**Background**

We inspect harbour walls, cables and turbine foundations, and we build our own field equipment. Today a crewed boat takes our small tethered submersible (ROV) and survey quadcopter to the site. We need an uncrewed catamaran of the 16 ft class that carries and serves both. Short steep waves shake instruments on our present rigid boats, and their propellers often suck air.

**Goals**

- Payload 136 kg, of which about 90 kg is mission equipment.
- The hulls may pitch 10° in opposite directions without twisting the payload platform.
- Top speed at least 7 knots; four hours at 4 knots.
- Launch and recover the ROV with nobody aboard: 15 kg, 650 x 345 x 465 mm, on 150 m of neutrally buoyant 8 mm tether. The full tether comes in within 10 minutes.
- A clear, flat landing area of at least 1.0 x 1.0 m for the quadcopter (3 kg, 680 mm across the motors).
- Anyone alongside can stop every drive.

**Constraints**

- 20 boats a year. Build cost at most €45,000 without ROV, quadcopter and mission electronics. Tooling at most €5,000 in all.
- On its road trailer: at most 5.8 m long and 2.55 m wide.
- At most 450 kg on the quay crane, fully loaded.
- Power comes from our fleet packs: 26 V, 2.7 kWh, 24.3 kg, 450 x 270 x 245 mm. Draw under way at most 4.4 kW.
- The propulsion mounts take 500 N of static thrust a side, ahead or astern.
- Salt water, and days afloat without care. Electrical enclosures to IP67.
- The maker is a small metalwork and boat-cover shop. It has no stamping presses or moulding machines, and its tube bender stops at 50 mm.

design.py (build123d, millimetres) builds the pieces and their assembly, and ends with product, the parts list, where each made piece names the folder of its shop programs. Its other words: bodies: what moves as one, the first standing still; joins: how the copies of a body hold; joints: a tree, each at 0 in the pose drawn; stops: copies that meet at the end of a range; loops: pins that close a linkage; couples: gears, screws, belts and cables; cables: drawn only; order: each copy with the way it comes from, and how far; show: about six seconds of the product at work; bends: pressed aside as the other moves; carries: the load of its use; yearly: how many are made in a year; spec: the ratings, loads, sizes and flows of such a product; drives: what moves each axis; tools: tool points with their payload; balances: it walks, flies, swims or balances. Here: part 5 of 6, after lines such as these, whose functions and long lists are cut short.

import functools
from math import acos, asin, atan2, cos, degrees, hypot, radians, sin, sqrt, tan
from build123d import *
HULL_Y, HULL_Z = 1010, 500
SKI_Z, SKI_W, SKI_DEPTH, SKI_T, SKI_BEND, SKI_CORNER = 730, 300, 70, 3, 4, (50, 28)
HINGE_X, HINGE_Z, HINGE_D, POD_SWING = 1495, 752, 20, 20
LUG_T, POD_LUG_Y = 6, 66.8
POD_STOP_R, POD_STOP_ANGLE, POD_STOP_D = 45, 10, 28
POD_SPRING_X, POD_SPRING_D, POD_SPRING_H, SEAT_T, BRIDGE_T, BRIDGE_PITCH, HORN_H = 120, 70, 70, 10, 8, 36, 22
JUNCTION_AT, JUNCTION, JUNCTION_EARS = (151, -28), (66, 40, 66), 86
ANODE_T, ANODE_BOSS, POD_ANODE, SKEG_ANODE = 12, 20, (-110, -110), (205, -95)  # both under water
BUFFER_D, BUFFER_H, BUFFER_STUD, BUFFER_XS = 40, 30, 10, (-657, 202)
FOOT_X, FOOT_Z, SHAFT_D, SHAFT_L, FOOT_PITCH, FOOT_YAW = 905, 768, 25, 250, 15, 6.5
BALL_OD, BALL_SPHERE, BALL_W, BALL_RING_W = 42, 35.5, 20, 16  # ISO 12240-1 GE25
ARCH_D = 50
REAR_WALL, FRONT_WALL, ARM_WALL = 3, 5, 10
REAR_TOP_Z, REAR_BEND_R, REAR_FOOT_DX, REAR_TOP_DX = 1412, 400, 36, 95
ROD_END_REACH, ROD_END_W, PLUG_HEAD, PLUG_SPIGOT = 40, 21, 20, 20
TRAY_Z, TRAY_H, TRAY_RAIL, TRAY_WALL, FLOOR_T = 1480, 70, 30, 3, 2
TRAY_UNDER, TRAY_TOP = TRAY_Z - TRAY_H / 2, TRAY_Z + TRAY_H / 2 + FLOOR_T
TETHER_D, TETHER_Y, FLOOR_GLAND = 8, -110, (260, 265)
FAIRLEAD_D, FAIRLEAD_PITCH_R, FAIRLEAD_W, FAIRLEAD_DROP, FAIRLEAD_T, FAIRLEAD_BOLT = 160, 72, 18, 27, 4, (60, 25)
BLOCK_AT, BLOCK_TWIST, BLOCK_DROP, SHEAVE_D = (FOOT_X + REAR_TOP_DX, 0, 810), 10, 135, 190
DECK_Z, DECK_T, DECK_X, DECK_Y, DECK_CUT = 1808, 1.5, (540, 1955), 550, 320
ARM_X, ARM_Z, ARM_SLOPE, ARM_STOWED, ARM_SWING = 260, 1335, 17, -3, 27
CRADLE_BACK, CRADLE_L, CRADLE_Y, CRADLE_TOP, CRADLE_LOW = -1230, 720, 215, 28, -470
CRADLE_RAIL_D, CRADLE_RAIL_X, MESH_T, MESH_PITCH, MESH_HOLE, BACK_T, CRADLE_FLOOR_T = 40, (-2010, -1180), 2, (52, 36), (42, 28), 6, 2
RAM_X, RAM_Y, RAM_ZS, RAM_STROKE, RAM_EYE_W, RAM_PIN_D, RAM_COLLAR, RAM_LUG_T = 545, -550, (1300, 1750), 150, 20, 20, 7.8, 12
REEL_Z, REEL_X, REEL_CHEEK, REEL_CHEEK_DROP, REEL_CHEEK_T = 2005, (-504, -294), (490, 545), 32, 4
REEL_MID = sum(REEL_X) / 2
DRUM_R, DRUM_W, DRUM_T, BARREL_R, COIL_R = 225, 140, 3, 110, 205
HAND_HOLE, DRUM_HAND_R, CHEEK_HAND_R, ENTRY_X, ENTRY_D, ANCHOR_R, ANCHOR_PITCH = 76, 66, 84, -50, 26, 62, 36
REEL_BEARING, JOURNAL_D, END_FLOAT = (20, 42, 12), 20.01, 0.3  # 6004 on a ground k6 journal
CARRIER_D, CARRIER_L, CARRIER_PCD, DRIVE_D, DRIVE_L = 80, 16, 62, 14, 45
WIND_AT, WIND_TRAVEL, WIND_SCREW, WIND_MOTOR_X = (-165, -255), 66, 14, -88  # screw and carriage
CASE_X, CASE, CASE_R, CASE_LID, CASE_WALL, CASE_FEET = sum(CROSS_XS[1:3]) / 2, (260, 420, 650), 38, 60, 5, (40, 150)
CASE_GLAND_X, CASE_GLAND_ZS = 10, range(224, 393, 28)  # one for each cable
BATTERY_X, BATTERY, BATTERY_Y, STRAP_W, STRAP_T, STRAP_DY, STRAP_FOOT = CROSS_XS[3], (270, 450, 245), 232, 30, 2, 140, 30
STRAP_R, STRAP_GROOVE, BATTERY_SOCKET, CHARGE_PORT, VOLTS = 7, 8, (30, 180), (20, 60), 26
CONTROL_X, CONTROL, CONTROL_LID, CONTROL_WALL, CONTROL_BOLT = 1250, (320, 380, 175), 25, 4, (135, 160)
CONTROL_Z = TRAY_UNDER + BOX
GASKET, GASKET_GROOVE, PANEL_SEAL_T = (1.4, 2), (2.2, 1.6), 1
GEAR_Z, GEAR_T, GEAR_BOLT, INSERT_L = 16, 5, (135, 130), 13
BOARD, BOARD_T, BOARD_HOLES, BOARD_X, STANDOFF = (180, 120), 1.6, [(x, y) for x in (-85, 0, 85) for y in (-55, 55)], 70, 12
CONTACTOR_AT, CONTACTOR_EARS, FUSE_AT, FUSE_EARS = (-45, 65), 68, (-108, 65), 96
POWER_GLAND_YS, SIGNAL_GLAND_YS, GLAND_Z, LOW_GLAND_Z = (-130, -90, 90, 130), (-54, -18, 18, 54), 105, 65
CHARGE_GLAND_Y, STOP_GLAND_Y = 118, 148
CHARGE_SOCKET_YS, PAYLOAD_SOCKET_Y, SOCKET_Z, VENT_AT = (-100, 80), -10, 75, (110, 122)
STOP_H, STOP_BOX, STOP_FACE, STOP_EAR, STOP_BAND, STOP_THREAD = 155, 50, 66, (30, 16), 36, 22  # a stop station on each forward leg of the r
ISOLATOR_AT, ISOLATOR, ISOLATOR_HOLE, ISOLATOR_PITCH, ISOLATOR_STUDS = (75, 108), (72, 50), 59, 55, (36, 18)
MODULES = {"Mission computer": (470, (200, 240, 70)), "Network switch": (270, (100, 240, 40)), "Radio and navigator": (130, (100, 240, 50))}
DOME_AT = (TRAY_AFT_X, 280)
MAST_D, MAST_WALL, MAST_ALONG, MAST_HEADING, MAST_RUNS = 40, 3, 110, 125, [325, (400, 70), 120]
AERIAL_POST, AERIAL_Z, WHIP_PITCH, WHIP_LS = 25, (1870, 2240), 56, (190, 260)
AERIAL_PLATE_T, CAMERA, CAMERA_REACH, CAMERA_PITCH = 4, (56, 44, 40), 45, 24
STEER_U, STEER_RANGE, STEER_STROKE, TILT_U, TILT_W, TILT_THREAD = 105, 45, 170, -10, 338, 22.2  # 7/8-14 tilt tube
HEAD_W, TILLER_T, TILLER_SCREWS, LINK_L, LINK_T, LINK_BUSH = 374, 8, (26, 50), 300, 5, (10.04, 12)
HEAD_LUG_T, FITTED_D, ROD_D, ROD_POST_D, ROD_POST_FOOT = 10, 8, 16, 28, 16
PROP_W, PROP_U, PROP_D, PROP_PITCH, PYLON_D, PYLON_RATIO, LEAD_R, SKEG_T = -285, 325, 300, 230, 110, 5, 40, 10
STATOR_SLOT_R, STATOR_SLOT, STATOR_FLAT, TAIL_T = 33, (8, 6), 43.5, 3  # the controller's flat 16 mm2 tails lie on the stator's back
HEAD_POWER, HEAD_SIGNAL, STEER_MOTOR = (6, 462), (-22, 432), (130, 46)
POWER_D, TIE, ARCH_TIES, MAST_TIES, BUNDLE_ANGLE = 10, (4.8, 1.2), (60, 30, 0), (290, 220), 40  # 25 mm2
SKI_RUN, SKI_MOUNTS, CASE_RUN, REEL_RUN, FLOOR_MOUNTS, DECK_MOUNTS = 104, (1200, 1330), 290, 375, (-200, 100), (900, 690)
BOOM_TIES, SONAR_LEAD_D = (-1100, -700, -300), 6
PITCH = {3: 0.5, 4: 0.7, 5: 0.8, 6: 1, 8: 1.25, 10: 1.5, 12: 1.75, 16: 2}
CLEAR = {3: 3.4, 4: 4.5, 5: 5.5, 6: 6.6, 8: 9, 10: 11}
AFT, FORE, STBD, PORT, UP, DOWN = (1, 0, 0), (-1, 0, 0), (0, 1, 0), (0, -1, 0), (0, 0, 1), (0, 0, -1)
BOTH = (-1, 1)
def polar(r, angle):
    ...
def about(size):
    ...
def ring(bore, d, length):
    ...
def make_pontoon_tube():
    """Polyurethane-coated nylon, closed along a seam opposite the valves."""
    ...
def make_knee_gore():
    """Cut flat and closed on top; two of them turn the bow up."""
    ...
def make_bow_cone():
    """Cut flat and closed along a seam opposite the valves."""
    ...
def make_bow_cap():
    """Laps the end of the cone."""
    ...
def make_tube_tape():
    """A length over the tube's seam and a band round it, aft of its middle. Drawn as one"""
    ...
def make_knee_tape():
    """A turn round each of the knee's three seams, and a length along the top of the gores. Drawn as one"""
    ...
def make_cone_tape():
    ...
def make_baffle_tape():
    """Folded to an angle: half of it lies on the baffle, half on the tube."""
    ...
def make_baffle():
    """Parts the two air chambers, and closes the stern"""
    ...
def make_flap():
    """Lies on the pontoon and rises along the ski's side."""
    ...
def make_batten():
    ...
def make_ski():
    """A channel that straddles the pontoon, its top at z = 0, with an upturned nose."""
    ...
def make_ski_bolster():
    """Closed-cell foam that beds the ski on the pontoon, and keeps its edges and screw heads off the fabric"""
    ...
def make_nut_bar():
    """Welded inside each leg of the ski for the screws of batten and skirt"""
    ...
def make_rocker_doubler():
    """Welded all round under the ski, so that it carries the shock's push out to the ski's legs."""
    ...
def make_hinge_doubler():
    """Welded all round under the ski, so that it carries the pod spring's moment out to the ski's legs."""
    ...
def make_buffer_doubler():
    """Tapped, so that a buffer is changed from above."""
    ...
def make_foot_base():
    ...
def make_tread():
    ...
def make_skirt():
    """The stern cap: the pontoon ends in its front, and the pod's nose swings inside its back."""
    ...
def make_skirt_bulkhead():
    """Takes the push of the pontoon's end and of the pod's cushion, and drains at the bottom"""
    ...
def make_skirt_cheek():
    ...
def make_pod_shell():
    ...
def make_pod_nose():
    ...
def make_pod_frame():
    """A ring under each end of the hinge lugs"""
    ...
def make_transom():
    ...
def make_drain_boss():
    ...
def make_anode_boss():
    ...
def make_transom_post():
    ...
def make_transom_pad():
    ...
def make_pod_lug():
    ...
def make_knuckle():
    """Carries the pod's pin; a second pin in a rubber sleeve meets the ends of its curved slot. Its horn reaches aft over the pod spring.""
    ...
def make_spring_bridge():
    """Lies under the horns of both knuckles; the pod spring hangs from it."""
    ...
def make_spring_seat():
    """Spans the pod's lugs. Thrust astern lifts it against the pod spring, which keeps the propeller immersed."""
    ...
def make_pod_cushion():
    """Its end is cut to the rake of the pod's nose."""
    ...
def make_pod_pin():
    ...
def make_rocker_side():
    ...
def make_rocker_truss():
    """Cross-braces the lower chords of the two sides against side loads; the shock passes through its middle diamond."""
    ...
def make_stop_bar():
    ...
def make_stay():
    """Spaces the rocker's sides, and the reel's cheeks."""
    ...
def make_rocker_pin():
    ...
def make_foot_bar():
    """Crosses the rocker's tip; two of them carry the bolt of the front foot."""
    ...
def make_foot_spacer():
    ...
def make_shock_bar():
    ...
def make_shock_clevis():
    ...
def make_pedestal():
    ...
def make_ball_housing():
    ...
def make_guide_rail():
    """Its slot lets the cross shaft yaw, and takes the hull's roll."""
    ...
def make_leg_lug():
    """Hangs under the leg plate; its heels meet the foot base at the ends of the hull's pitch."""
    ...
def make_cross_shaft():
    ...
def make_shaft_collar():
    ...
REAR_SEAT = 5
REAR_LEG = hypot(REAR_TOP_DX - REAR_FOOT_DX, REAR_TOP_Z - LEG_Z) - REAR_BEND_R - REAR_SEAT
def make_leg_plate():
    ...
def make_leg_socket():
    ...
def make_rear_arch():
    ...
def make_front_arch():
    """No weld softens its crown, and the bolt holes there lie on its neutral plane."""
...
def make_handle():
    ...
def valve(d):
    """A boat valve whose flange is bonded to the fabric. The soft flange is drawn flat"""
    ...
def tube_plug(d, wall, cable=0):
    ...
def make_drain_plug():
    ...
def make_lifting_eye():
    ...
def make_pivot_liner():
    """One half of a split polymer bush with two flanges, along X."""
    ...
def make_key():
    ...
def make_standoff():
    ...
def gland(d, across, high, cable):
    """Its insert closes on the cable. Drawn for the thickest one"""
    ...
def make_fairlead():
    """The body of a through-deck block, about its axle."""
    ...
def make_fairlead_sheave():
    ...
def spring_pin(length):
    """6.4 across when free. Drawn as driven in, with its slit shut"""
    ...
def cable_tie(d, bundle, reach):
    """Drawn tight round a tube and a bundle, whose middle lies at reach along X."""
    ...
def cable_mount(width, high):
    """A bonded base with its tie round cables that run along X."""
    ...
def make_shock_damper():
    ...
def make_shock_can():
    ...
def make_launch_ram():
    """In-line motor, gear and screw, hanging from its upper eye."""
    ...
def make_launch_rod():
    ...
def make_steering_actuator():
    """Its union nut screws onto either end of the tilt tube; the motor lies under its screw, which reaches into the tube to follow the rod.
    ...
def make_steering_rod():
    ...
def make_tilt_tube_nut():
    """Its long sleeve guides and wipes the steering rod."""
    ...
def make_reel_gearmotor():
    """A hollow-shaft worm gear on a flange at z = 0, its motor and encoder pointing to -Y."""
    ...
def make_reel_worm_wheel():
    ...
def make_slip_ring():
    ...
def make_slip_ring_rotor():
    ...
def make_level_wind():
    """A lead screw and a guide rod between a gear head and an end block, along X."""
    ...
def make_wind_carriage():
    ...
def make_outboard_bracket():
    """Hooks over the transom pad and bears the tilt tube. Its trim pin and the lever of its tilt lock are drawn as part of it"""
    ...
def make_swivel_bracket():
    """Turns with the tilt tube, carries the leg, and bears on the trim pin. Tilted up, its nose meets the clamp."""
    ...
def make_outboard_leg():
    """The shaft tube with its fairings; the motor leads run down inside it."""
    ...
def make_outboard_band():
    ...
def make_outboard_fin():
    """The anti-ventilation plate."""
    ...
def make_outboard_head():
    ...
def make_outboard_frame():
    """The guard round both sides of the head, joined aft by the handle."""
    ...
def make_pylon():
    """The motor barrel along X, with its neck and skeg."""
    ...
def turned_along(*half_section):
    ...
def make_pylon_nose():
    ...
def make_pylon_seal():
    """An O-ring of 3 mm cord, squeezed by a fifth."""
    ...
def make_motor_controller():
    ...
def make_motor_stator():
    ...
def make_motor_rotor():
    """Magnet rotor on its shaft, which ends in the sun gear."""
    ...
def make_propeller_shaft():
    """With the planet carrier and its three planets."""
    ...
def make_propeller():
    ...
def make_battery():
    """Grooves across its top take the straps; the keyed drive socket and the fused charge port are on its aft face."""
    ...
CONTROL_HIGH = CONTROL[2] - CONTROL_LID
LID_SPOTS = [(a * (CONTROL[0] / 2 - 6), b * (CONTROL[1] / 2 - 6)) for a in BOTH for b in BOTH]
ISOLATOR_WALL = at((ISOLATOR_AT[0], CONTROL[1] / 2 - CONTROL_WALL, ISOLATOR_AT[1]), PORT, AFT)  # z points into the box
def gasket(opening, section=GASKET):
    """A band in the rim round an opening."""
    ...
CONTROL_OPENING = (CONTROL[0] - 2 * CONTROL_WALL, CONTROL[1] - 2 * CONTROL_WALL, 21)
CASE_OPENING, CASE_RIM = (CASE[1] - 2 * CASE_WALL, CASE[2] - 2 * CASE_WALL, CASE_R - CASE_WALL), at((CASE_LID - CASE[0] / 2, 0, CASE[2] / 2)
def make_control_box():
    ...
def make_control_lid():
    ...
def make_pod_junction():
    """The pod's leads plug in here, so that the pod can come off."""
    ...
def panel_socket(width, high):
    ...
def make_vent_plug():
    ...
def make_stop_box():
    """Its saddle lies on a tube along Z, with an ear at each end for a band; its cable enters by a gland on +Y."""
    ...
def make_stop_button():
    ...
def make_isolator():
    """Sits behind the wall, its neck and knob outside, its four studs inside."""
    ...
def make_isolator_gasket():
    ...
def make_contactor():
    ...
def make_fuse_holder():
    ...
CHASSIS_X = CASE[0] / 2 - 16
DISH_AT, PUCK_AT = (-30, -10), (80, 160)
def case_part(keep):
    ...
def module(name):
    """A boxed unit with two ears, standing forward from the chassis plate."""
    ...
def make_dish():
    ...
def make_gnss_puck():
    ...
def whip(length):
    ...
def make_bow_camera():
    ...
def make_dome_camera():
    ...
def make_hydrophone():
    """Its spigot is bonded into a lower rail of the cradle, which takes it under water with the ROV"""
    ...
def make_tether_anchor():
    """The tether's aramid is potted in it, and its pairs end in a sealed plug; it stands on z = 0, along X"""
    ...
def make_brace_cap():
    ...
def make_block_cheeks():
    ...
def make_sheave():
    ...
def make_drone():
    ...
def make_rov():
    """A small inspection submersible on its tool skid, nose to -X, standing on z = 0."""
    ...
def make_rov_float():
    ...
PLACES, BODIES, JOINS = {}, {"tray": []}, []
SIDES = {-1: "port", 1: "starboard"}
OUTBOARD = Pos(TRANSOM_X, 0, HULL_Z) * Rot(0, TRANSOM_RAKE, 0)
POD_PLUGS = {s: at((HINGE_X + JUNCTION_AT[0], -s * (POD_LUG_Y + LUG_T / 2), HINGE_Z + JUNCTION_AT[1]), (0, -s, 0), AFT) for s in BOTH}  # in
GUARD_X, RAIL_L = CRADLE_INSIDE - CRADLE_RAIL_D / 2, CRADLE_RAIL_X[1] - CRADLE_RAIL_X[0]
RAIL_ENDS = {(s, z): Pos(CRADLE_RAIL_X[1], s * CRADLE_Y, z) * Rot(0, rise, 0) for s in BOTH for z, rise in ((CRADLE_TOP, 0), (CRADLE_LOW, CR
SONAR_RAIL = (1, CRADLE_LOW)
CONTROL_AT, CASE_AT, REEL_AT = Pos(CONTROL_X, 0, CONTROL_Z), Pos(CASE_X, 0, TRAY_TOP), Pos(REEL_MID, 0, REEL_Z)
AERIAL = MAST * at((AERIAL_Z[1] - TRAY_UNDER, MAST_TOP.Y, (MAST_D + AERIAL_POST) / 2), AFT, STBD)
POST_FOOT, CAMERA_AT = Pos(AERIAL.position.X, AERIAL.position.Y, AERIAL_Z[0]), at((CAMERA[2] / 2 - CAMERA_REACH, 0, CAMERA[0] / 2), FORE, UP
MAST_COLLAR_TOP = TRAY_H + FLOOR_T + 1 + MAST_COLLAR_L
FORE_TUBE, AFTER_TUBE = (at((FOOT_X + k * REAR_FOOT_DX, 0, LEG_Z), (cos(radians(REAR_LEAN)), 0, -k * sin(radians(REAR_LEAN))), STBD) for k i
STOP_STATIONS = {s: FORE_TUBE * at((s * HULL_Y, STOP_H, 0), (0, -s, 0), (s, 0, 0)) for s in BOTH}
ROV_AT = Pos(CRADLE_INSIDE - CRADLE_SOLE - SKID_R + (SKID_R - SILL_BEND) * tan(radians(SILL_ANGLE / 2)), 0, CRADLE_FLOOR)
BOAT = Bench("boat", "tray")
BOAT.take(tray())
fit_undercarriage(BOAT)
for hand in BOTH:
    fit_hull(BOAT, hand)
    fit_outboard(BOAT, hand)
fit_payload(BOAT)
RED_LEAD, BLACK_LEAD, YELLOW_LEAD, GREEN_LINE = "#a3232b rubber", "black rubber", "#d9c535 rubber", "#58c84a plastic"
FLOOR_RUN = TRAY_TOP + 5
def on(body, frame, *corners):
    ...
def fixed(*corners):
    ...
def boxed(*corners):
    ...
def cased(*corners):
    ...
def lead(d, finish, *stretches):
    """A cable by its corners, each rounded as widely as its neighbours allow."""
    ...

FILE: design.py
def board_plug(x, y, rise):
    """From a plug of the drive board upward."""
    return boxed((BOARD_X - y, x, GEAR_Z + GEAR_T + STANDOFF + BOARD_T + 9), (BOARD_X - y, x, rise))


def over_batteries(k):
    """Hung under the landing deck, so that the batteries can slide out beneath."""
    y, z, aft, front = 9 * (k - 2), DECK_Z - DECK_T - 5, BATTERY_X + 190, BATTERY_X - 157
    corners = [(aft, CONTROL_Z + GLAND_Z), (aft, z), *[(x, z) for x in DECK_MOUNTS], (front, z), (front, FLOOR_RUN + 30), (560 - 20 * k, FLOOR_RUN)]
    return fixed(*[(x, y, z) for x, z in corners])


def low_gland(y):
    """Forward past the contactors, and out through the lower row of the control box's glands."""
    return boxed(*[(x, y, LOW_GLAND_Z) for x in (-10, -145, -188, -235)])


def forward(k):
    """Out through a signal gland of the control box, and on over the batteries to the tray's floor."""
    return boxed(*[(x, SIGNAL_GLAND_YS[k], GLAND_Z) for x in (-20, -145, -188, -205)]) + over_batteries(k)


def through_case(k, *inside):
    """In through one of the case's glands."""
    return cased(*[(CASE_GLAND_X, y, CASE_GLAND_ZS[k]) for y in (CASE_RUN + 9 * k, *(CASE[1] / 2 + dy for dy in (28, -15, -40)))], *inside)


def into_case(k, *inside):
    """From the floor up the starboard side of the case."""
    return cased((CASE_GLAND_X, CASE_RUN + 9 * k, 5)) + through_case(k, *inside)


def along_floor(y):
    """Aft through the mounts on the tray's floor."""
    return fixed(*[(x, y, FLOOR_RUN) for x in FLOOR_MOUNTS])


def module_port(name, y, dz=0, x=CASE_GLAND_X):
    z, size = MODULES[name]
    return (x, y, z + dz), (CHASSIS_X - GEAR_T - size[2], y, z + dz)


def down_the_arch(s, d, angle):
    """Tied along the after tube of the rear arch, at an angle from the middle of the bundle."""
    out, aft = polar((ARCH_D + d + 1) / 2, BUNDLE_ANGLE + angle)
    knee = [polar((REAR_BEND_R + out) / cos(radians(15)), a) for a in (75, 45, 15)]
    corners = [(HULL_Y - REAR_BEND_R + y, REAR_SEAT + REAR_LEG + z) for y, z in knee] + [(HULL_Y + out, REAR_LEG - z) for z in (0, 60)]
    return on("tray", AFTER_TUBE, *[(s * y, z, aft) for y, z in corners])


def down_the_mast(dy, dz, angles=()):
    r = MAST_RUNS[1][0]
    corners = [(MAST_RUNS[0] + (r - dy) * sin(radians(a)), r - (r - dy) * cos(radians(a)), dz) for a in angles]
    foot = TRAY_H + FLOOR_T + 5
    return on("tray", MAST, *corners, *[(x, dy, dz) for x in (MAST_RUNS[0] - 5, *MAST_TIES, MAST_COLLAR_TOP + 30)], (foot, dy + 40, dz - 15), (foot, dy + 130, dz - 60))


def drive_cables(s):
    side, across, wall, inner = SIDES[s], Pos(0, s * HULL_Y, 0), -CONTROL[0] / 2, 13 - CONTROL[0] / 2
    hull, pod, swivel, leg = (functools.partial(on, f"{side} {body}", across * frame) for body, frame in (("hull", Location()), ("pod", OUTBOARD), ("swivel", OUTBOARD), ("leg", OUTBOARD)))
    plugs, end = functools.partial(on, f"{side} pod", across * POD_PLUGS[s]), JUNCTION[0] / 2
    y_in, y_out, z = s * POWER_GLAND_YS[2], s * POWER_GLAND_YS[3], GLAND_Z
    plus, minus = (battery_socket(s) + (0, s * y, 0) for y in about(16))
    (fuse_x, fuse_y), (relay_x, relay_y), plate = FUSE_AT, CONTACTOR_AT, GEAR_Z + GEAR_T
    fuse_in, fuse_out = (Vector(fuse_x, s * (fuse_y + dy), plate + 42) for dy in (25.5, -25.5))
    relay_in, relay_out = Vector(relay_x + 17, s * relay_y, plate + 67), Vector(relay_x - 13, s * (relay_y + 4), plate + 67)
    pole_out, pole_in = ((ISOLATOR_WALL * Pos(-s * ISOLATOR_STUDS[0] / 2, y, ISOLATOR[1] + ISOLATOR_STUDS[1] + 1)).position for y in about(ISOLATOR_STUDS[0]))

    def to_the_pod(d, angle, y, socket):
        """Down the arch, along the inboard side of the ski, and in a slack loop over the pod's hinge."""
        run = [(x, -s * (SKI_RUN + y), SKI_Z + 1 + d / 2) for x in (1110, *SKI_MOUNTS, 1400)]
        return down_the_arch(s, d, angle) + hull((985, s * (23 - y), 850), *run, (1470, -s * (SKI_RUN + y), 860)) + plugs((-95, 0, socket), (-end, 0, socket))

    cables = [
        lead(POWER_D, RED_LEAD, fixed(plus, plus + (45, 0, 0)), boxed(*[(x, y_in, z) for x in (wall - 90, wall - 30, inner, fuse_x)], fuse_in)),
        lead(POWER_D, RED_LEAD, boxed(fuse_out, (fuse_x, fuse_out.Y, pole_in.Z), (pole_in.X, fuse_out.Y, pole_in.Z), pole_in)),
        lead(POWER_D, RED_LEAD, boxed(pole_out, (pole_out.X, relay_in.Y, pole_out.Z), relay_in)),
        lead(POWER_D, RED_LEAD, boxed(relay_out, *[(x, y_out, z) for x in (relay_out.X, inner, wall - 30, wall - 80)]),
             fixed((1000, s * 540, 1590), (1018, s * 600, 1440)), to_the_pod(POWER_D, 0, -1, 35.5)),
        lead(POWER_D, BLACK_LEAD, fixed(minus, minus + (60, 0, 0), (1012, s * 540, 1590), (1028, s * 600, 1432)), to_the_pod(POWER_D, 19, 9, 46.5)),
        lead(3, BLACK_LEAD, board_plug(10 + 6 * s, -32, 70), boxed((0, s * relay_y, 70), (relay_x + 26, s * relay_y, 70))),
        lead(8, YELLOW_LEAD, board_plug(66 * s, 44, z), boxed((0, s * 140, z), (0, s * 175, z), (0, s * 218, z), (0, s * 260, z)),
             fixed((1190, s * 400, 1480), (1120, s * 520, 1560), (1005, s * 610, 1460)), to_the_pod(8, -18, -10, 14)),
        lead(6, BLACK_LEAD, plugs((end, -4 * s, 14), (200, -4 * s, 14)), leg((-250, -22, HEAD_SIGNAL[1] + 20), (-40, *HEAD_SIGNAL), (45, *HEAD_SIGNAL), (84, *HEAD_SIGNAL))),
        lead(7, YELLOW_LEAD, plugs((end, 4 * s, 14), (130, 4 * s, 14)),
             pod((-430, s * 50, 200), (-280, s * 215, 100)), swivel(*[(u, s * STEER_MOTOR[0], TILT_W - STEER_MOTOR[1]) for u in (-130, TILT_U - 26)])),
        lead(5, BLACK_LEAD, board_plug(12 + 2 * s, -44, LOW_GLAND_Z), boxed((20, s * 100, LOW_GLAND_Z)), low_gland(s * STOP_GLAND_Y),
             fixed((1020, s * 420, 1545), (985, s * 540, 1560), (990, s * 610, 1465)), down_the_arch(s, 5, -34)[:-1],
             on("tray", STOP_STATIONS[s], *[(STOP_FACE - 20, STOP_BOX / 2 + y, 0) for y in (70, 14)])),
        lead(8, BLACK_LEAD, boxed(*[(x, CHARGE_SOCKET_YS[s > 0], SOCKET_Z) for x in (CONTROL[0] / 2 - 16, 60)]), low_gland(s * CHARGE_GLAND_Y),
             fixed(*[(BATTERY_X + BATTERY[0] / 2 + CHARGE_PORT[0] + x, s * BATTERY_Y, TRAY_TOP + CHARGE_PORT[1]) for x in (50, 0)])),
    ]
    neck = PROP_W + 60
    for finish, socket, y in ((RED_LEAD, 35.5, s * HEAD_POWER[0]), (BLACK_LEAD, 46.5, -s * HEAD_POWER[0])):
        w = HEAD_POWER[1]
        cables.append(lead(POWER_D, BLACK_LEAD, plugs((end, 0, socket), (190, 0, socket)), leg((-260, y, w + 10), (-40, y, w), (45, y, w), (84, y, w))))
        u, side_by_side = STEER_U + 5, y * 5 / 6
        splice = leg((u, side_by_side, neck))
        cables.append(lead(POWER_D, finish, leg((88, y, w), (u + 22, y, w), (u, side_by_side, HEAD_W + 15)), splice))
        cables.append(lead(TAIL_T, finish, splice, over_the_stator(leg, u, side_by_side)))
    u = STEER_U - 5
    return cables + [lead(3, YELLOW_LEAD, leg((88, *HEAD_SIGNAL), (u, *HEAD_SIGNAL), (u, 0, HEAD_W + 15), (u, 0, neck)), over_the_stator(leg, u, 0))]


def over_the_stator(leg, u, y):
    """From the foot of the outboard's leg to the controller in its pylon."""
    back, low = PROP_W + STATOR_FLAT + (TAIL_T + 1) / 2, PROP_W + LEAD_R
    return leg((u, y, back), (64, y, back), (54, y, low), (46, y, low))


def battery_socket(s):
    return Vector(BATTERY_X + BATTERY[0] / 2 + BATTERY_SOCKET[0], s * BATTERY_Y, TRAY_TOP + BATTERY_SOCKET[1])


def tether():
    """Round the fairlead's sheave, under the cross rails, over the arm's round cross tube, and through the hanging block."""
    block_at, r, x = Pos(BLOCK_AT) * Rot(0, 0, BLOCK_TWIST), SHEAVE_D / 2 - 8, REEL_MID
    pitch, over = FAIRLEAD_PITCH_R, ARM_Z + (ARCH_D + TETHER_D) / 2 + 2
    drop = on("wind carriage", Location(), (x, -180, REEL_Z - 106), (x, TETHER_Y, 1785), (x, TETHER_Y, 1765), (x, TETHER_Y, 1720))
    drop += on("tray", Pos(FAIRLEAD_AT), (-pitch, 0, 0), (-pitch, 0, -pitch), (0, 0, -pitch), (100, 0, -pitch))
    drop += fixed(*[(ARM_X + dx, TETHER_Y, over) for dx in (-100, 0, 70)], (520, -160, 1050), (850, -230, 915))
    round_sheave = on("snatch block", block_at, (0, -170, r), (0, -60, r), (0, r, r), (0, r, -r), (0, -60, -r), (0, -170, -r))
    return lead(TETHER_D, GREEN_LINE, drop, round_sheave, on("launch arm", ARM * ROV_AT, (1500, 60, -380), (800, 0, 150), (630, 0, 150)))


def hydrophone_lead():
    """Out of the rail's open end, up the cradle's back, along the boom, and in a slack loop past the arm's pivot."""
    side, back = (ARCH_D + SONAR_LEAD_D) / 2, CRADLE_BACK + 15
    in_rail = on("launch arm", ARM * RAIL_ENDS[SONAR_RAIL], (40 - RAIL_L, 0, 0), (0, 0, 0), (45, 0, 0), (45, 0, 80))
    on_arm = on("launch arm", ARM, (back, 140, -300), (back, 140, -60), *[(x, side, 0) for x in (BOOM_TIES[0] - 70, *BOOM_TIES, -260)], (-170, 130, 0))
    return lead(SONAR_LEAD_D, BLACK_LEAD, in_rail, on_arm, fixed((150, 240, 1390), *[(*FLOOR_GLAND, TRAY_TOP + z) for z in (-120, -20, 30, 90)]),
                through_case(6, *module_port("Mission computer", 60, -40)))


def block_rope(y):
    x, r, top = BLOCK_AT[0], ARCH_D / 2 + 4, BLOCK_AT[2] + BLOCK_DROP
    strop = fixed((x - r, y, REAR_TOP_Z - r), (x - r, y, REAR_TOP_Z + r), (x + r, y, REAR_TOP_Z + r), (x + r, y, REAR_TOP_Z - r))
    return lead(7, "#8c2233 fabric", on("snatch block", Location(), (x - 4, y, top)), strop, on("snatch block", Location(), (x + 4, y, top)))


CABLES = [*drive_cables(-1), *drive_cables(1), tether(), hydrophone_lead(), *map(block_rope, about(9))] + [
    lead(5, RED_LEAD, board_plug(-71, -44, 112), boxed(*[(CONTACTOR_AT[0] + 13, -CONTACTOR_AT[1], z) for z in (112, GEAR_Z + GEAR_T + 72)])),
    lead(5, BLACK_LEAD, board_plug(-78, -44, 78), boxed(*[(x, 0, LOW_GLAND_Z) for x in (10, -30, -145, -188, -265)]),
         fixed(battery_socket(-1) + (30, 0, -12), battery_socket(-1) + (0, 0, -12))),
    lead(POWER_D, BLACK_LEAD, fixed(*[battery_socket(s) + (x, 0, 12) for s, x in ((-1, 0), (-1, 45), (1, 45), (1, 0))])),
    lead(4, BLACK_LEAD, board_plug(-15, -32, SOCKET_Z), boxed(*[(x, PAYLOAD_SOCKET_Y, SOCKET_Z) for x in (122, CONTROL[0] / 2 - 16)])),
    lead(8, BLACK_LEAD, board_plug(-38, 44, GLAND_Z), forward(0), fixed((RAM_X, -120, FLOOR_RUN), (RAM_X, -300, FLOOR_RUN)),
         on("launch ram", Pos(RAM_X, RAM_Y, 0), (0, 130, FLOOR_RUN), (0, 130, 1630), (0, 25, 1630))),
    lead(8, BLACK_LEAD, board_plug(-4, 44, GLAND_Z), forward(1), fixed((440, -CASE_RUN, FLOOR_RUN)), along_floor(-CASE_RUN)[::-1],
         fixed(*[(REEL_MID + WIND_MOTOR_X, y, z) for y, z in ((-CASE_RUN, FLOOR_RUN), (WIND_AT[0], FLOOR_RUN), (WIND_AT[0], REEL_Z + WIND_AT[1] - 113))])),
    lead(8, BLACK_LEAD, board_plug(32, 44, GLAND_Z), forward(2), fixed((480, REEL_RUN, FLOOR_RUN)), along_floor(REEL_RUN)[::-1],
         fixed((-290, REEL_RUN, FLOOR_RUN), (-290, 60, FLOOR_RUN + 60)),
         on("tray", REEL_AT, (REEL_HALF + CARRIER_L + 44, 30, -340), (REEL_HALF + CARRIER_L + 44, 30, -217))),
    lead(8, BLACK_LEAD, board_plug(-11, -44, 130), forward(3), fixed((430, CASE_RUN + 45, FLOOR_RUN)), into_case(5, *module_port("Mission computer", 80, -80))),
    lead(6, GREEN_LINE, on("tray", REEL_AT, (-REEL_HALF - CARRIER_L - 38, 0, 0), (-REEL_HALF - CARRIER_L - 75, 0, 0)),
         fixed((-540, 60, FLOOR_RUN), (-410, CASE_RUN + 36, FLOOR_RUN)), along_floor(CASE_RUN + 36), into_case(4, *module_port("Network switch", 30, 30))),
    lead(2.5, GREEN_LINE, on("reel", REEL_AT, (10 - REEL_HALF - CARRIER_L, 0, 0), (ENTRY_X - 9, 0, 0),
                             *[(ENTRY_X, y, z) for y, z in ((0, 0), (12, 0), (35, 0), (35, 32), (-55, 32), (-55, ANCHOR_R), (-32, ANCHOR_R))])),
    lead(TETHER_D, GREEN_LINE, on("reel", REEL_AT, *[(ENTRY_X, y, z) for y, z in ((32, ANCHOR_R), (68, ANCHOR_R), (BARREL_R + 3, -6))])),
    lead(5, BLACK_LEAD, on("tray", POST_FOOT * CAMERA_AT, *[(x, -CAMERA[1] / 2 - y, 12) for x, y in ((0, 0), (0, 35), (-70, 35))]),
         down_the_mast(22.5, -6.5), fixed((-720, 60, FLOOR_RUN), (-430, CASE_RUN + 27, FLOOR_RUN)), along_floor(CASE_RUN + 27),
         into_case(3, *module_port("Network switch", 60, 10))),
    lead(5, BLACK_LEAD, fixed((DOME_AT[0] + 80, DOME_AT[1], TRAY_UNDER - 14), (DOME_AT[0] + 80, DOME_AT[1], FLOOR_RUN + 20), (980, DOME_AT[1], FLOOR_RUN)),
         over_batteries(4), fixed((400, CASE_RUN + 18, FLOOR_RUN)),
         into_case(2, *module_port("Network switch", 90, -10))),
    *[lead(4, BLACK_LEAD, on("tray", AERIAL, *[(s * WHIP_PITCH / 2, y, z) for y, z in ((0, -12), (0, -40), (-s * 25, -80), (-s * 25, -120))]), down_the_mast(23.5, 2 * s, (55, 35, 15)),
           fixed((-700, 60, FLOOR_RUN), (-440, CASE_RUN + 9 * k, FLOOR_RUN)), along_floor(CASE_RUN + 9 * k),
           into_case(k, *module_port("Radio and navigator", 60 - 20 * s, 20))) for k, s in enumerate(BOTH)],
    lead(6, BLACK_LEAD, cased((*DISH_AT, CASE[2] - 15), *module_port("Network switch", DISH_AT[1], 30, DISH_AT[0]))),
    lead(3, BLACK_LEAD, cased((*PUCK_AT, CASE[2] - 15), (*PUCK_AT, 160), (PUCK_AT[0], 120, 160))),
    *[lead(6, BLACK_LEAD, cased(*module_port("Mission computer", y, -60)[::-1], *module_port(name, y))) for name, y in (("Network switch", -50), ("Radio and navigator", -90))],
]

# ---------------------------------------------------------------- materials and bought units

BAR, STEEL = "aluminium 6061-T6", "stainless steel 316"
SHEET = "aluminium 5052-H32"
CLOTH = "fabric"  # polyurethane-coated nylon
HULL_GREY, SKI_GREY, PALE, COATED = "#8b909c fabric", "#45464a anodised aluminium", "#c9ccd0 paint", "#1e1e20 paint"
BRIGHT, BLACK, RED, STAINLESS = "aluminium", "#1e1e20 anodised aluminium", "#b5382c anodised aluminium", "stainless steel"
OUTBOARD_UNIT = "electric outboard 24 V 2 kW, brushless motor with planetary gearbox 5:1 and controller, 1300 rpm, tilting bracket with friction brake and tilt lock"
STEERING_UNIT = "tilt-tube steering actuator 24 V 3 A, 750 N, 30 mm/s, stroke 170, self-locking, with potentiometer and limit switches"
RAM_UNIT = "in-line linear actuator 24 V 3 A, 4000 N, 5 mm/s, stroke 150, self-locking, with potentiometer and limit switches"
REEL_UNIT = "hollow-shaft worm gear motor 24 V 4.6 A, 50:1, 20 N m, 20 rpm, with encoder"

WIND_UNIT = "lead screw linear actuator 24 V 1 A, 200 N, stroke 132, with potentiometer and fairlead"
SHOCK_UNIT = "adjustable air shock (gas spring with damper), 214 between eyes, stroke 50"
SLIP_UNIT = "end-of-shaft slip ring, 6 ways, 5 A"
FAIRLEAD_UNIT = "through-deck block with sheave 160, for 8 mm line"
STOP_UNIT = "emergency stop station for a 50 mm tube, latching mushroom switch, 2 NC, with gland, IP67"
TAPE = "reinforced polyurethane seam tape 50 x 0.6"
BOX_UNIT = "gasketed enclosure 380 x 320 x 175, IP67, drilled to order"
ISOLATOR_UNIT = "two-pole battery isolator switch 150 A, 72 x 72, for a 59 mm hole, with gasket, IP67"
CASE_UNIT = "transit case 650 x 420 x 260 with inserts and heat exchanger"


def male(d, start, way, length, pitch=None):
    return {"male": True, "d": d, "pitch": pitch or PITCH[d], "from": start, "to": tuple(Vector(start) + Vector(way) * length)}


def female(*sizes):
    return {**male(*sizes), "male": False}


def made(folder, material, finish):
    return {"folder": folder, "material": material, "finish": finish}


def bought(name, material, finish, grams=None, threads=None, **more):
    entry = {"bought": name, "material": material, "finish": finish, "grams": grams, "threads": threads, **more}
    return {key: value for key, value in entry.items() if value is not None}


def under_way(turns, helm, roll, rockers, pods):
    pose = {"crown.turn": roll, "launch": ARM_STOWED}
    for side, rocker_angle, pod_angle in zip(SIDES.values(), rockers, pods):
        pose |= {f"{side} propeller": 360 * turns, f"{side} steering": helm, f"{side} rocker": rocker_angle, f"{side} pod": pod_angle, f"{side} tilt": 0}
    return pose


def copies(name, piece):
    return [place * piece for place in PLACES[name]]


BOX_THREADS = [female(4, (x, y, CONTROL_HIGH), DOWN, 14) for x, y in LID_SPOTS] + [female(6, (x, y, 0), UP, INSERT_L) for x, y in CONTROL_SPOTS]
BOX_THREADS += [female(6, (x, y, GEAR_Z), DOWN, INSERT_L) for x, y in GEAR_SPOTS]
CASE_THREADS = [female(6, (CHASSIS_X, y, z), AFT, INSERT_L) for y, z in CHASSIS_SPOTS] + [female(6, (x, y, 0), UP, 17) for x, y in CASE_SPOTS]
CASE_THREADS += [female(15.9, (x, y, CASE[2]), DOWN, 18, 2.309) for x, y in (DISH_AT, PUCK_AT)]  # 5/8-11

if __name__ == "__main__":
    assembly = Compound(children=[
        *copies("Pontoon tube", make_pontoon_tube()),  # Pontoon tube
        *copies("Knee gore", make_knee_gore()),  # Knee gore
        *copies("Bow cone", make_bow_cone()),  # Bow cone
        *copies("Baffle", make_baffle()),  # Baffle
        *copies("Flap", make_flap()),  # Flap
        *copies("Batten", make_batten()),  # Batten
        *copies("Ski", make_ski()),  # Ski
        *copies("Ski bolster", make_ski_bolster()),  # Ski bolster
        *copies("Nut bar", make_nut_bar()),  # Nut bar
        *copies("Rocker doubler", make_rocker_doubler()),  # Rocker doubler
        *copies("Buffer doubler", make_buffer_doubler()),  # Buffer doubler
        *copies("Hinge doubler", make_hinge_doubler()),  # Hinge doubler
        *copies("Foot base", make_foot_base()),  # Foot base
        *copies("Tread", make_tread()),  # Tread
        *copies("Skirt", make_skirt()),  # Skirt
        *copies("Skirt bulkhead", make_skirt_bulkhead()),  # Skirt bulkhead
        *copies("Skirt cheek", make_skirt_cheek()),  # Skirt cheek
        *copies("Pod shell", make_pod_shell()),  # Pod shell
        *copies("Pod nose", make_pod_nose()),  # Pod nose
        *copies("Pod frame", make_pod_frame()),  # Pod frame
        *copies("Transom", make_transom()),  # Transom
        *copies("Drain boss", make_drain_boss()),  # Drain boss
        *copies("Anode boss", make_anode_boss()),  # Anode boss
        *copies("Transom post", make_transom_post()),  # Transom post
        *copies("Transom pad", make_transom_pad()),  # Transom pad
        *copies("Pod lug", make_pod_lug()),  # Pod lug
        *copies("Knuckle", make_knuckle()),  # Knuckle
        *copies("Spring bridge", make_spring_bridge()),  # Spring bridge
        *copies("Spring seat", make_spring_seat()),  # Spring seat
        *copies("Pod pin", make_pod_pin()),  # Pod pin
        *copies("Rocker side", make_rocker_side()),  # Rocker side
        *copies("Rocker truss", make_rocker_truss()),  # Rocker truss
        *copies("Stop bar", make_stop_bar()),  # Stop bar
        *copies("Stay", make_stay()),  # Stay
        *copies("Rocker pin", make_rocker_pin()),  # Rocker pin
        *copies("Foot bar", make_foot_bar()),  # Foot bar
        *copies("Foot spacer", make_foot_spacer()),  # Foot spacer
        *copies("Shock bar", make_shock_bar()),  # Shock bar
        *copies("Shock clevis", make_shock_clevis()),  # Shock clevis
        *copies("Pedestal", make_pedestal()),  # Pedestal
        *copies("Ball housing", make_ball_housing()),  # Ball housing
        *copies("Guide rail", make_guide_rail()),  # Guide rail
        *copies("Leg lug", make_leg_lug()),  # Leg lug
        *copies("Cross shaft", make_cross_shaft()),  # Cross shaft
        *copies("Shaft collar", make_shaft_collar()),  # Shaft collar
        *copies("Leg plate", make_leg_plate()),  # Leg plate
        *copies("Leg socket", make_leg_socket()),  # Leg socket
        *copies("Rear arch", make_rear_arch()),  # Rear arch
        *copies("Front arch", make_front_arch()),  # Front arch
        *copies("Arch plug", make_arch_plug()),  # Arch plug
        *copies("Crown sleeve", make_crown_sleeve()),  # Crown sleeve
        *copies("Crown lug", make_crown_lug()),  # Crown lug
        *copies("Crown pin", make_crown_pin()),  # Crown pin
        *copies("Crown spacer", make_crown_spacer()),  # Crown spacer
        *copies("Crown hanger", make_crown_hanger()),  # Crown hanger
        *copies("Arch saddle", make_arch_saddle()),  # Arch saddle
        *copies("Side rail", make_side_rail()),  # Side rail
        *copies("Taper rail", make_taper_rail()),  # Taper rail
        *copies("Nose rail", make_nose_rail()),  # Nose rail
        *copies("Aft rail", make_aft_rail()),  # Aft rail
        *copies("Cross rail", make_cross_rail()),  # Cross rail
        *copies("Case bearer", make_case_bearer()),  # Case bearer
        *copies("Shelf arm", make_shelf_arm()),  # Shelf arm
        *copies("Tall sleeve", make_tall_sleeve()),  # Tall sleeve
        *copies("Eye sleeve", make_eye_sleeve()),  # Eye sleeve
        *copies("Short sleeve", make_short_sleeve()),  # Short sleeve
        *copies("Middle sleeve", make_middle_sleeve()),  # Middle sleeve
        *copies("Spacer sleeve", make_spacer_sleeve()),  # Spacer sleeve
        *copies("Pole sleeve", make_pole_sleeve()),  # Pole sleeve
        *copies("Shelf sleeve", make_shelf_sleeve()),  # Shelf sleeve
        *copies("Tray floor", make_tray_floor()),  # Tray floor
        *copies("Rail plate", make_rail_plate()),  # Rail plate
        *copies("Battery strap", make_battery_strap()),  # Battery strap
        *copies("Strap pad", make_strap_pad()),  # Strap pad
        *copies("Deck front", make_deck_front()),  # Deck front
        *copies("Deck side", make_deck_side()),  # Deck side
        *copies("Deck corner", make_deck_corner()),  # Deck corner
        *copies("Deck back", make_deck_back()),  # Deck back
        *copies("Deck beam", make_deck_beam()),  # Deck beam
        *copies("Deck post", make_deck_post()),  # Deck post
        *copies("Deck panel", make_deck_panel()),  # Deck panel
        *copies("Deck kerb", make_deck_kerb()),  # Deck kerb
        *copies("Deck brace", make_deck_brace()),  # Deck brace
        *copies("Ram bracket", make_ram_bracket()),  # Ram bracket
        *copies("Mast", make_mast()),  # Mast
        *copies("Mast collar", make_mast_collar()),  # Mast collar
        *copies("Aerial post", make_aerial_post()),  # Aerial post
        *copies("Aerial plate", make_aerial_plate()),  # Aerial plate
        *copies("Camera plate", make_camera_plate()),  # Camera plate
        *copies("Arm lever", make_arm_lever()),  # Arm lever
        *copies("Lever lug", make_lever_lug()),  # Lever lug
        *copies("Arm collar", make_arm_collar()),  # Arm collar
        *copies("Boom", make_boom()),  # Boom
        *copies("Boom gusset", make_boom_gusset()),  # Boom gusset
        *copies("Boom brace", make_boom_brace()),  # Boom brace
        *copies("Brace flange", make_brace_flange()),  # Brace flange
        *copies("Cradle rail", make_cradle_rail()),  # Cradle rail
        *copies("Cradle cross tube", make_cradle_cross_tube()),  # Cradle cross tube
        *copies("Window guard", make_window_guard()),  # Window guard
        *copies("Cradle angle", make_cradle_angle()),  # Cradle angle
        *copies("Cradle side", make_cradle_side()),  # Cradle side
        *copies("Cradle flare", make_cradle_flare()),  # Cradle flare
        *copies("Cradle back", make_cradle_back()),  # Cradle back
        *copies("Cradle floor", make_cradle_floor()),  # Cradle floor
        *copies("Pivot hanger", make_pivot_hanger()),  # Pivot hanger
        *copies("Pivot cap", make_pivot_cap()),  # Pivot cap
        *copies("Ram trunnion", make_ram_trunnion()),  # Ram trunnion
        *copies("Stand post", make_stand_post()),  # Stand post
        *copies("Stand rail", make_stand_rail()),  # Stand rail
        *copies("Stand beam", make_stand_beam()),  # Stand beam
        *copies("Stand foot", make_stand_foot()),  # Stand foot
        *copies("Reel spacer", make_reel_spacer()),  # Reel spacer
        *copies("Reel cheek", make_reel_cheek()),  # Reel cheek
        *copies("Drum flange", make_drum_flange()),  # Drum flange
        *copies("Drum barrel", make_drum_barrel()),  # Drum barrel
        *copies("Drum hub", make_drum_hub()),  # Drum hub
        *copies("Reel shaft", make_reel_shaft()),  # Reel shaft
        *copies("Bearing carrier", make_bearing_carrier()),  # Bearing carrier
        *copies("Tiller", make_tiller()),  # Tiller
        *copies("Drag link", make_drag_link()),  # Drag link
        *copies("Rod post", make_rod_post()),  # Rod post
        *copies("Gear plate", make_gear_plate()),  # Gear plate
        *copies("Chassis plate", make_chassis_plate()),  # Chassis plate
        *copies("Drive board", make_drive_board()),  # Drive board
        *copies("Fill valve", valve(84)),  # Fill valve
        *copies("Relief valve", valve(64)),  # Relief valve
        *copies("Bow cap", make_bow_cap()),  # Bow cap
        *copies("Tube tape", make_tube_tape()),  # Tube tape
        *copies("Knee tape", make_knee_tape()),  # Knee tape
        *copies("Cone tape", make_cone_tape()),  # Cone tape
        *copies("Baffle tape", make_baffle_tape()),  # Baffle tape
        *copies("Handle", make_handle()),  # Handle
        *copies("Buffer", buffer(BUFFER_D, BUFFER_H, 8, BUFFER_STUD)),  # Buffer
        *copies("Pod spring", buffer(POD_SPRING_D, POD_SPRING_H, 10, 22)),  # Pod spring
        *copies("Stop sleeve", ring(HINGE_D, POD_STOP_D, 2 * POD_LUG_Y - LUG_T)),  # Stop sleeve
        *copies("Pod cushion", make_pod_cushion()),  # Pod cushion
        *copies("Rocker bush", flanged_bush(16, 18, 17, 24, 1)),  # Rocker bush
        *copies("Pod bush", flanged_bush(20, 23, 21.5, 30, 1.5)),  # Pod bush
        *copies("Foot bush", flanged_bush(25, 28, 16.5, 35, 1.5)),  # Foot bush
        *copies("Link bush", ring(*LINK_BUSH, LINK_T)),  # Link bush
        *copies("Mast plug", tube_plug(MAST_D, MAST_WALL)),  # Mast plug
        *copies("Tube plug 40", tube_plug(CRADLE_RAIL_D, 2)),  # Tube plug 40
        *copies("Grommet plug", tube_plug(CRADLE_RAIL_D, 2, SONAR_LEAD_D)),  # Grommet plug
        *copies("Tube plug 50", tube_plug(ARCH_D, ARM_WALL)),  # Tube plug 50
        *copies("Pivot liner", make_pivot_liner()),  # Pivot liner
        *copies("Ball outer ring", make_ball_outer_ring()),  # Ball outer ring
        *copies("Ball inner ring", ball(BALL_SPHERE, BALL_W, SHAFT_D)),  # Ball inner ring
        *copies("Circlip", make_circlip()),  # Circlip
        *copies("Stop pin", spring_pin(50)),  # Stop pin
        *copies("Rod pin", spring_pin(ROD_POST_D)),  # Rod pin
        *copies("Rod end", make_rod_end()),  # Rod end
        *copies("Rod end ball", ball(28.58, ROD_END_W, 16)),  # Rod end ball
        *copies("Jam nut", thin_nut(16, 24, 8)),  # Jam nut
        *copies("Shock damper", make_shock_damper()),  # Shock damper
        *copies("Shock can", make_shock_can()),  # Shock can
        *copies("Drain plug", make_drain_plug()),  # Drain plug
        *copies("Anode", ring(CLEAR[6], 38, ANODE_T)),  # Anode
        *copies("Lifting eye", make_lifting_eye()),  # Lifting eye
        *copies("Fairlead", make_fairlead()),  # Fairlead
        *copies("Fairlead sheave", make_fairlead_sheave()),  # Fairlead sheave
        *copies("Arch tie", cable_tie(ARCH_D, 40, 18)),  # Arch tie
        *copies("Mast tie", cable_tie(MAST_D, 24, 16)),  # Mast tie
        *copies("Boom tie", cable_tie(ARCH_D, SONAR_LEAD_D + 2, ARCH_D / 2 + 3)),  # Boom tie
        *copies("Stop band", cable_tie(ARCH_D, *STOP_EAR)),  # Stop band
        *copies("Ski cable mount", cable_mount(29, POWER_D)),  # Ski cable mount
        *copies("Wide cable mount", cable_mount(45, 8)),  # Wide cable mount
        *copies("Single cable mount", cable_mount(8, 8)),  # Single cable mount
        *copies("Outboard bracket", make_outboard_bracket()),  # Outboard bracket
        *copies("Swivel bracket", make_swivel_bracket()),  # Swivel bracket
        *copies("Outboard leg", make_outboard_leg()),  # Outboard leg
        *copies("Outboard band", make_outboard_band()),  # Outboard band
        *copies("Outboard fin", make_outboard_fin()),  # Outboard fin
        *copies("Outboard head", make_outboard_head()),  # Outboard head
        *copies("Outboard frame", make_outboard_frame()),  # Outboard frame
        *copies("Pylon", make_pylon()),  # Pylon
        *copies("Pylon nose", make_pylon_nose()),  # Pylon nose
        *copies("Pylon seal", make_pylon_seal()),  # Pylon seal
        *copies("Motor controller", make_motor_controller()),  # Motor controller
        *copies("Motor stator", make_motor_stator()),  # Motor stator
        *copies("Motor rotor", make_motor_rotor()),  # Motor rotor
        *copies("Rotor bearing", ring(12, 28, 8)),  # Rotor bearing
        *copies("Ring gear", turned_along((166, 36), (166, 42), (194, 42), (194, 36))),  # Ring gear
        *copies("Propeller shaft", make_propeller_shaft()),  # Propeller shaft
        *copies("Shaft bearing", ring(17, 35, 10)),  # Shaft bearing
        *copies("Lip seal", ring(17, 30, 7)),  # Lip seal
        *copies("Propeller", make_propeller()),  # Propeller
        *copies("Steering actuator", make_steering_actuator()),  # Steering actuator
        *copies("Steering rod", make_steering_rod()),  # Steering rod
        *copies("Tilt tube nut", make_tilt_tube_nut()),  # Tilt tube nut
        *copies("Shoulder screw", make_shoulder_screw()),  # Shoulder screw
        *copies("Fitted bolt", make_fitted_bolt()),  # Fitted bolt
        *copies("Launch ram", make_launch_ram()),  # Launch ram
        *copies("Launch rod", make_launch_rod()),  # Launch rod
        *copies("Reel gearmotor", make_reel_gearmotor()),  # Reel gearmotor
        *copies("Reel worm wheel", make_reel_worm_wheel()),  # Reel worm wheel
        *copies("Reel bearing outer", ring(27.1, *REEL_BEARING[1:])),  # Reel bearing outer
        *copies("Reel bearing inner", ring(REEL_BEARING[0], 27, REEL_BEARING[2])),  # Reel bearing inner
        *copies("Key", make_key()),  # Key
        *copies("Slip ring", make_slip_ring()),  # Slip ring
        *copies("Slip ring rotor", make_slip_ring_rotor()),  # Slip ring rotor
        *copies("Level wind", make_level_wind()),  # Level wind
        *copies("Wind carriage", make_wind_carriage()),  # Wind carriage
        *copies("Tether line", ring(2 * BARREL_R, 2 * COIL_R, DRUM_W)),  # Tether line
        *copies("Tether anchor", make_tether_anchor()),  # Tether anchor
        *copies("Block cheeks", make_block_cheeks()),  # Block cheeks
        *copies("Sheave", make_sheave()),  # Sheave
        *copies("Battery", make_battery()),  # Battery
        *copies("Control box", make_control_box()),  # Control box
        *copies("Control lid", make_control_lid()),  # Control lid
        *copies("Control gasket", gasket(CONTROL_OPENING)),  # Control gasket
        *copies("Case gasket", gasket(CASE_OPENING)),  # Case gasket
        *copies("Contactor", make_contactor()),  # Contactor
        *copies("Fuse holder", make_fuse_holder()),  # Fuse holder
        *copies("Stop box", make_stop_box()),  # Stop box
        *copies("Stop button", make_stop_button()),  # Stop button
        *copies("Isolator", make_isolator()),  # Isolator
        *copies("Isolator gasket", make_isolator_gasket()),  # Isolator gasket
        *copies("Pod junction", make_pod_junction()),  # Pod junction
        *copies("Panel socket", panel_socket(34, 34)),  # Panel socket
        *copies("Payload socket", panel_socket(64, 24)),  # Payload socket
        *copies("Vent plug", make_vent_plug()),  # Vent plug
        *copies("Power gland", gland(20, 25, 27, POWER_D + 0.2)),  # Power gland
        *copies("Signal gland", gland(16, 19, 23, 8.2)),  # Signal gland
        *copies("Gland nut M20", thin_nut(20, 26, 6)),  # Gland nut M20
        *copies("Gland nut M16", thin_nut(16, 22, 5)),  # Gland nut M16
        *copies("Panel seal M16", ring(16, 20, PANEL_SEAL_T)),  # Panel seal M16
        *copies("Panel seal M20", ring(20, 25, PANEL_SEAL_T)),  # Panel seal M20
        *copies("Standoff", make_standoff()),  # Standoff
        *copies("Case shell", case_part(Keep.TOP)),  # Case shell
        *copies("Case lid", case_part(Keep.BOTTOM)),  # Case lid
        *copies("Mission computer", module("Mission computer")),  # Mission computer
        *copies("Network switch", module("Network switch")),  # Network switch
        *copies("Radio and navigator", module("Radio and navigator")),  # Radio and navigator
        *copies("Dish", make_dish()),  # Dish
        *copies("GNSS puck", make_gnss_puck()),  # GNSS puck
        *copies("Short whip", whip(WHIP_LS[0])),  # Short whip
        *copies("Long whip", whip(WHIP_LS[1])),  # Long whip
        *copies("Bow camera", make_bow_camera()),  # Bow camera
        *copies("Dome camera", make_dome_camera()),  # Dome camera
        *copies("Hydrophone", make_hydrophone()),  # Hydrophone
        *copies("Brace cap", make_brace_cap()),  # Brace cap
        *copies("Drone", make_drone()),  # Drone
        *copies("ROV", make_rov()),  # ROV
        *copies("ROV float", make_rov_float()),  # ROV float
        *copies("Pin washer", ring(8.4, 30, 1.5)),  # Pin washer
        *copies("Washer M6", ring(6.4, 12, 1.6)),  # Washer M6
        *copies("Washer M10", ring(10.5, 20, 2)),  # Washer M10
        *copies("Wide washer M10", ring(10.5, 30, 2.5)),  # Wide washer M10
        *copies("Set screw", make_set_screw()),  # Set screw
        *copies("Tapping screw", make_tapping_screw()),  # Tapping screw
        *copies("Button screw M3x6", make_button_screw(3, 6)),  # Button screw M3x6
        *copies("Button screw M4x10", make_button_screw(4, 10)),  # Button screw M4x10
        *copies("Button screw M5x12", make_button_screw(5, 12)),  # Button screw M5x12
        *copies("Button screw M5x16", make_button_screw(5, 16)),  # Button screw M5x16
        *copies("Button screw M6x12", make_button_screw(6, 12)),  # Button screw M6x12
        *copies("Button screw M6x16", make_button_screw(6, 16)),  # Button screw M6x16
        *copies("Button screw M6x20", make_button_screw(6, 20)),  # Button screw M6x20
        *copies("Button screw M6x40", make_button_screw(6, 40)),  # Button screw M6x40
        *copies("Button screw M8x16", make_button_screw(8, 16)),  # Button screw M8x16
        *copies("Button screw M8x20", make_button_screw(8, 20)),  # Button screw M8x20
        *copies("Button screw M8x25", make_button_screw(8, 25)),  # Button screw M8x25
        *copies("Button screw M10x25", make_button_screw(10, 25)),  # Button screw M10x25
        *copies("Cap screw M4x35", make_cap_screw(4, 35)),  # Cap screw M4x35
        *copies("Cap screw M6x30", make_cap_screw(6, 30)),  # Cap screw M6x30
        *copies("Cap screw M6x45", make_cap_screw(6, 45)),  # Cap screw M6x45
        *copies("Cap screw M6x55", make_cap_screw(6, 55)),  # Cap screw M6x55
        *copies("Cap screw M8x35", make_cap_screw(8, 35)),  # Cap screw M8x35
        *copies("Cap screw M8x50", make_cap_screw(8, 50)),  # Cap screw M8x50
        *copies("Cap screw M8x55", make_cap_screw(8, 55)),  # Cap screw M8x55
        *copies("Cap screw M8x65", make_cap_screw(8, 65)),  # Cap screw M8x65
        *copies("Cap screw M8x70", make_cap_screw(8, 70)),  # Cap screw M8x70
        *copies("Cap screw M8x80", make_cap_screw(8, 80)),  # Cap screw M8x80
        *copies("Cap screw M8x90", make_cap_screw(8, 90)),  # Cap screw M8x90
        *copies("Cap screw M8x100", make_cap_screw(8, 100)),  # Cap screw M8x100
        *copies("Cap screw M8x150", make_cap_screw(8, 150)),  # Cap screw M8x150
        *copies("Cap screw M10x55", make_cap_screw(10, 55)),  # Cap screw M10x55
        *copies("Cap screw M10x85", make_cap_screw(10, 85)),  # Cap screw M10x85
        *copies("Cap screw M16x90", make_cap_screw(16, 90)),  # Cap screw M16x90
        *copies("Clinch nut", make_clinch_nut()),  # Clinch nut
        *copies("Lock nut M6", make_lock_nut(6)),  # Lock nut M6
        *copies("Lock nut M8", make_lock_nut(8)),  # Lock nut M8
        *copies("Lock nut M10", make_lock_nut(10)),  # Lock nut M10
        *copies("Lock nut M16", make_lock_nut(16)),  # Lock nut M16
    ])

product = {
    "name": "Wave-adaptive uncrewed catamaran, 16 ft",
    "yearly": 20,
    "pieces": {
        "Pontoon tube": made("pontoon_tube", CLOTH, HULL_GREY),
        "Knee gore": made("knee_gore", CLOTH, HULL_GREY),
        "Bow cone": made("bow_cone", CLOTH, HULL_GREY),
        "Baffle": made("baffle", CLOTH, HULL_GREY),
        "Flap": made("flap", CLOTH, "#4a4d52 fabric"),
        "Batten": made("batten", BAR, SKI_GREY),
        "Ski": made("ski", SHEET, SKI_GREY),
        "Ski bolster": made("ski_bolster", "foam", "black rubber"),
        "Nut bar": made("nut_bar", BAR, SKI_GREY),
        "Rocker doubler": made("rocker_doubler", BAR, SKI_GREY),
        "Buffer doubler": made("buffer_doubler", BAR, SKI_GREY),
        "Hinge doubler": made("hinge_doubler", BAR, SKI_GREY),
        "Foot base": made("foot_base", BAR, BLACK),
        "Tread": made("tread", "rubber EPDM", "black rubber"),
        "Skirt": made("skirt", SHEET, BRIGHT),
        "Skirt bulkhead": made("skirt_bulkhead", SHEET, BRIGHT),
        "Skirt cheek": made("skirt_cheek", SHEET, "#45464a paint"),
        "Pod shell": made("pod_shell", SHEET, BRIGHT),
        "Pod nose": made("pod_nose", SHEET, BRIGHT),
        "Pod frame": made("pod_frame", SHEET, BRIGHT),
        "Transom": made("transom", SHEET, "#4a4a4c paint"),
        "Drain boss": made("drain_boss", BAR, "#4a4a4c paint"),
        "Anode boss": made("anode_boss", BAR, BRIGHT),
        "Transom post": made("transom_post", BAR, BRIGHT),
        "Transom pad": made("transom_pad", BAR, BRIGHT),
        "Pod lug": made("pod_lug", SHEET, COATED),
        "Knuckle": made("knuckle", BAR, BLACK),
        "Spring bridge": made("spring_bridge", BAR, BLACK),
        "Spring seat": made("spring_seat", SHEET, COATED),
        "Pod pin": made("pod_pin", STEEL, STAINLESS),
        "Rocker side": made("rocker_side", BAR, "#55534e anodised aluminium"),
        "Rocker truss": made("rocker_truss", BAR, BLACK),
        "Stop bar": made("stop_bar", BAR, RED),
        "Stay": made("stay", BAR, BRIGHT),
        "Rocker pin": made("rocker_pin", STEEL, STAINLESS),
        "Foot bar": made("foot_bar", BAR, BLACK),
        "Foot spacer": made("foot_spacer", STEEL, STAINLESS),
        "Shock bar": made("shock_bar", BAR, BLACK),
        "Shock clevis": made("shock_clevis", BAR, BLACK),
        "Pedestal": made("pedestal", BAR, BLACK),
        "Ball housing": made("ball_housing", BAR, BLACK),
        "Guide rail": made("guide_rail", BAR, BLACK),
        "Leg lug": made("leg_lug", BAR, BLACK),
        "Cross shaft": made("cross_shaft", STEEL, STAINLESS),
        "Shaft collar": made("shaft_collar", BAR, BRIGHT),
        "Leg plate": made("leg_plate", BAR, COATED),
        "Leg socket": made("leg_socket", BAR, COATED),
        "Rear arch": made("rear_arch", BAR, COATED),
        "Front arch": made("front_arch", BAR, COATED),
        "Arch plug": made("arch_plug", BAR, COATED),
        "Crown sleeve": made("crown_sleeve", SHEET, COATED),
        "Crown lug": made("crown_lug", BAR, COATED),
        "Crown pin": made("crown_pin", STEEL, STAINLESS),
        "Crown spacer": made("crown_spacer", STEEL, STAINLESS),
        "Crown hanger": made("crown_hanger", BAR, BLACK),
        "Arch saddle": made("arch_saddle", BAR, BLACK),
        "Side rail": made("side_rail", BAR, COATED),
        "Taper rail": made("taper_rail", BAR, COATED),
        "Nose rail": made("nose_rail", BAR, COATED),
        "Aft rail": made("aft_rail", BAR, COATED),
        "Cross rail": made("cross_rail", BAR, COATED),
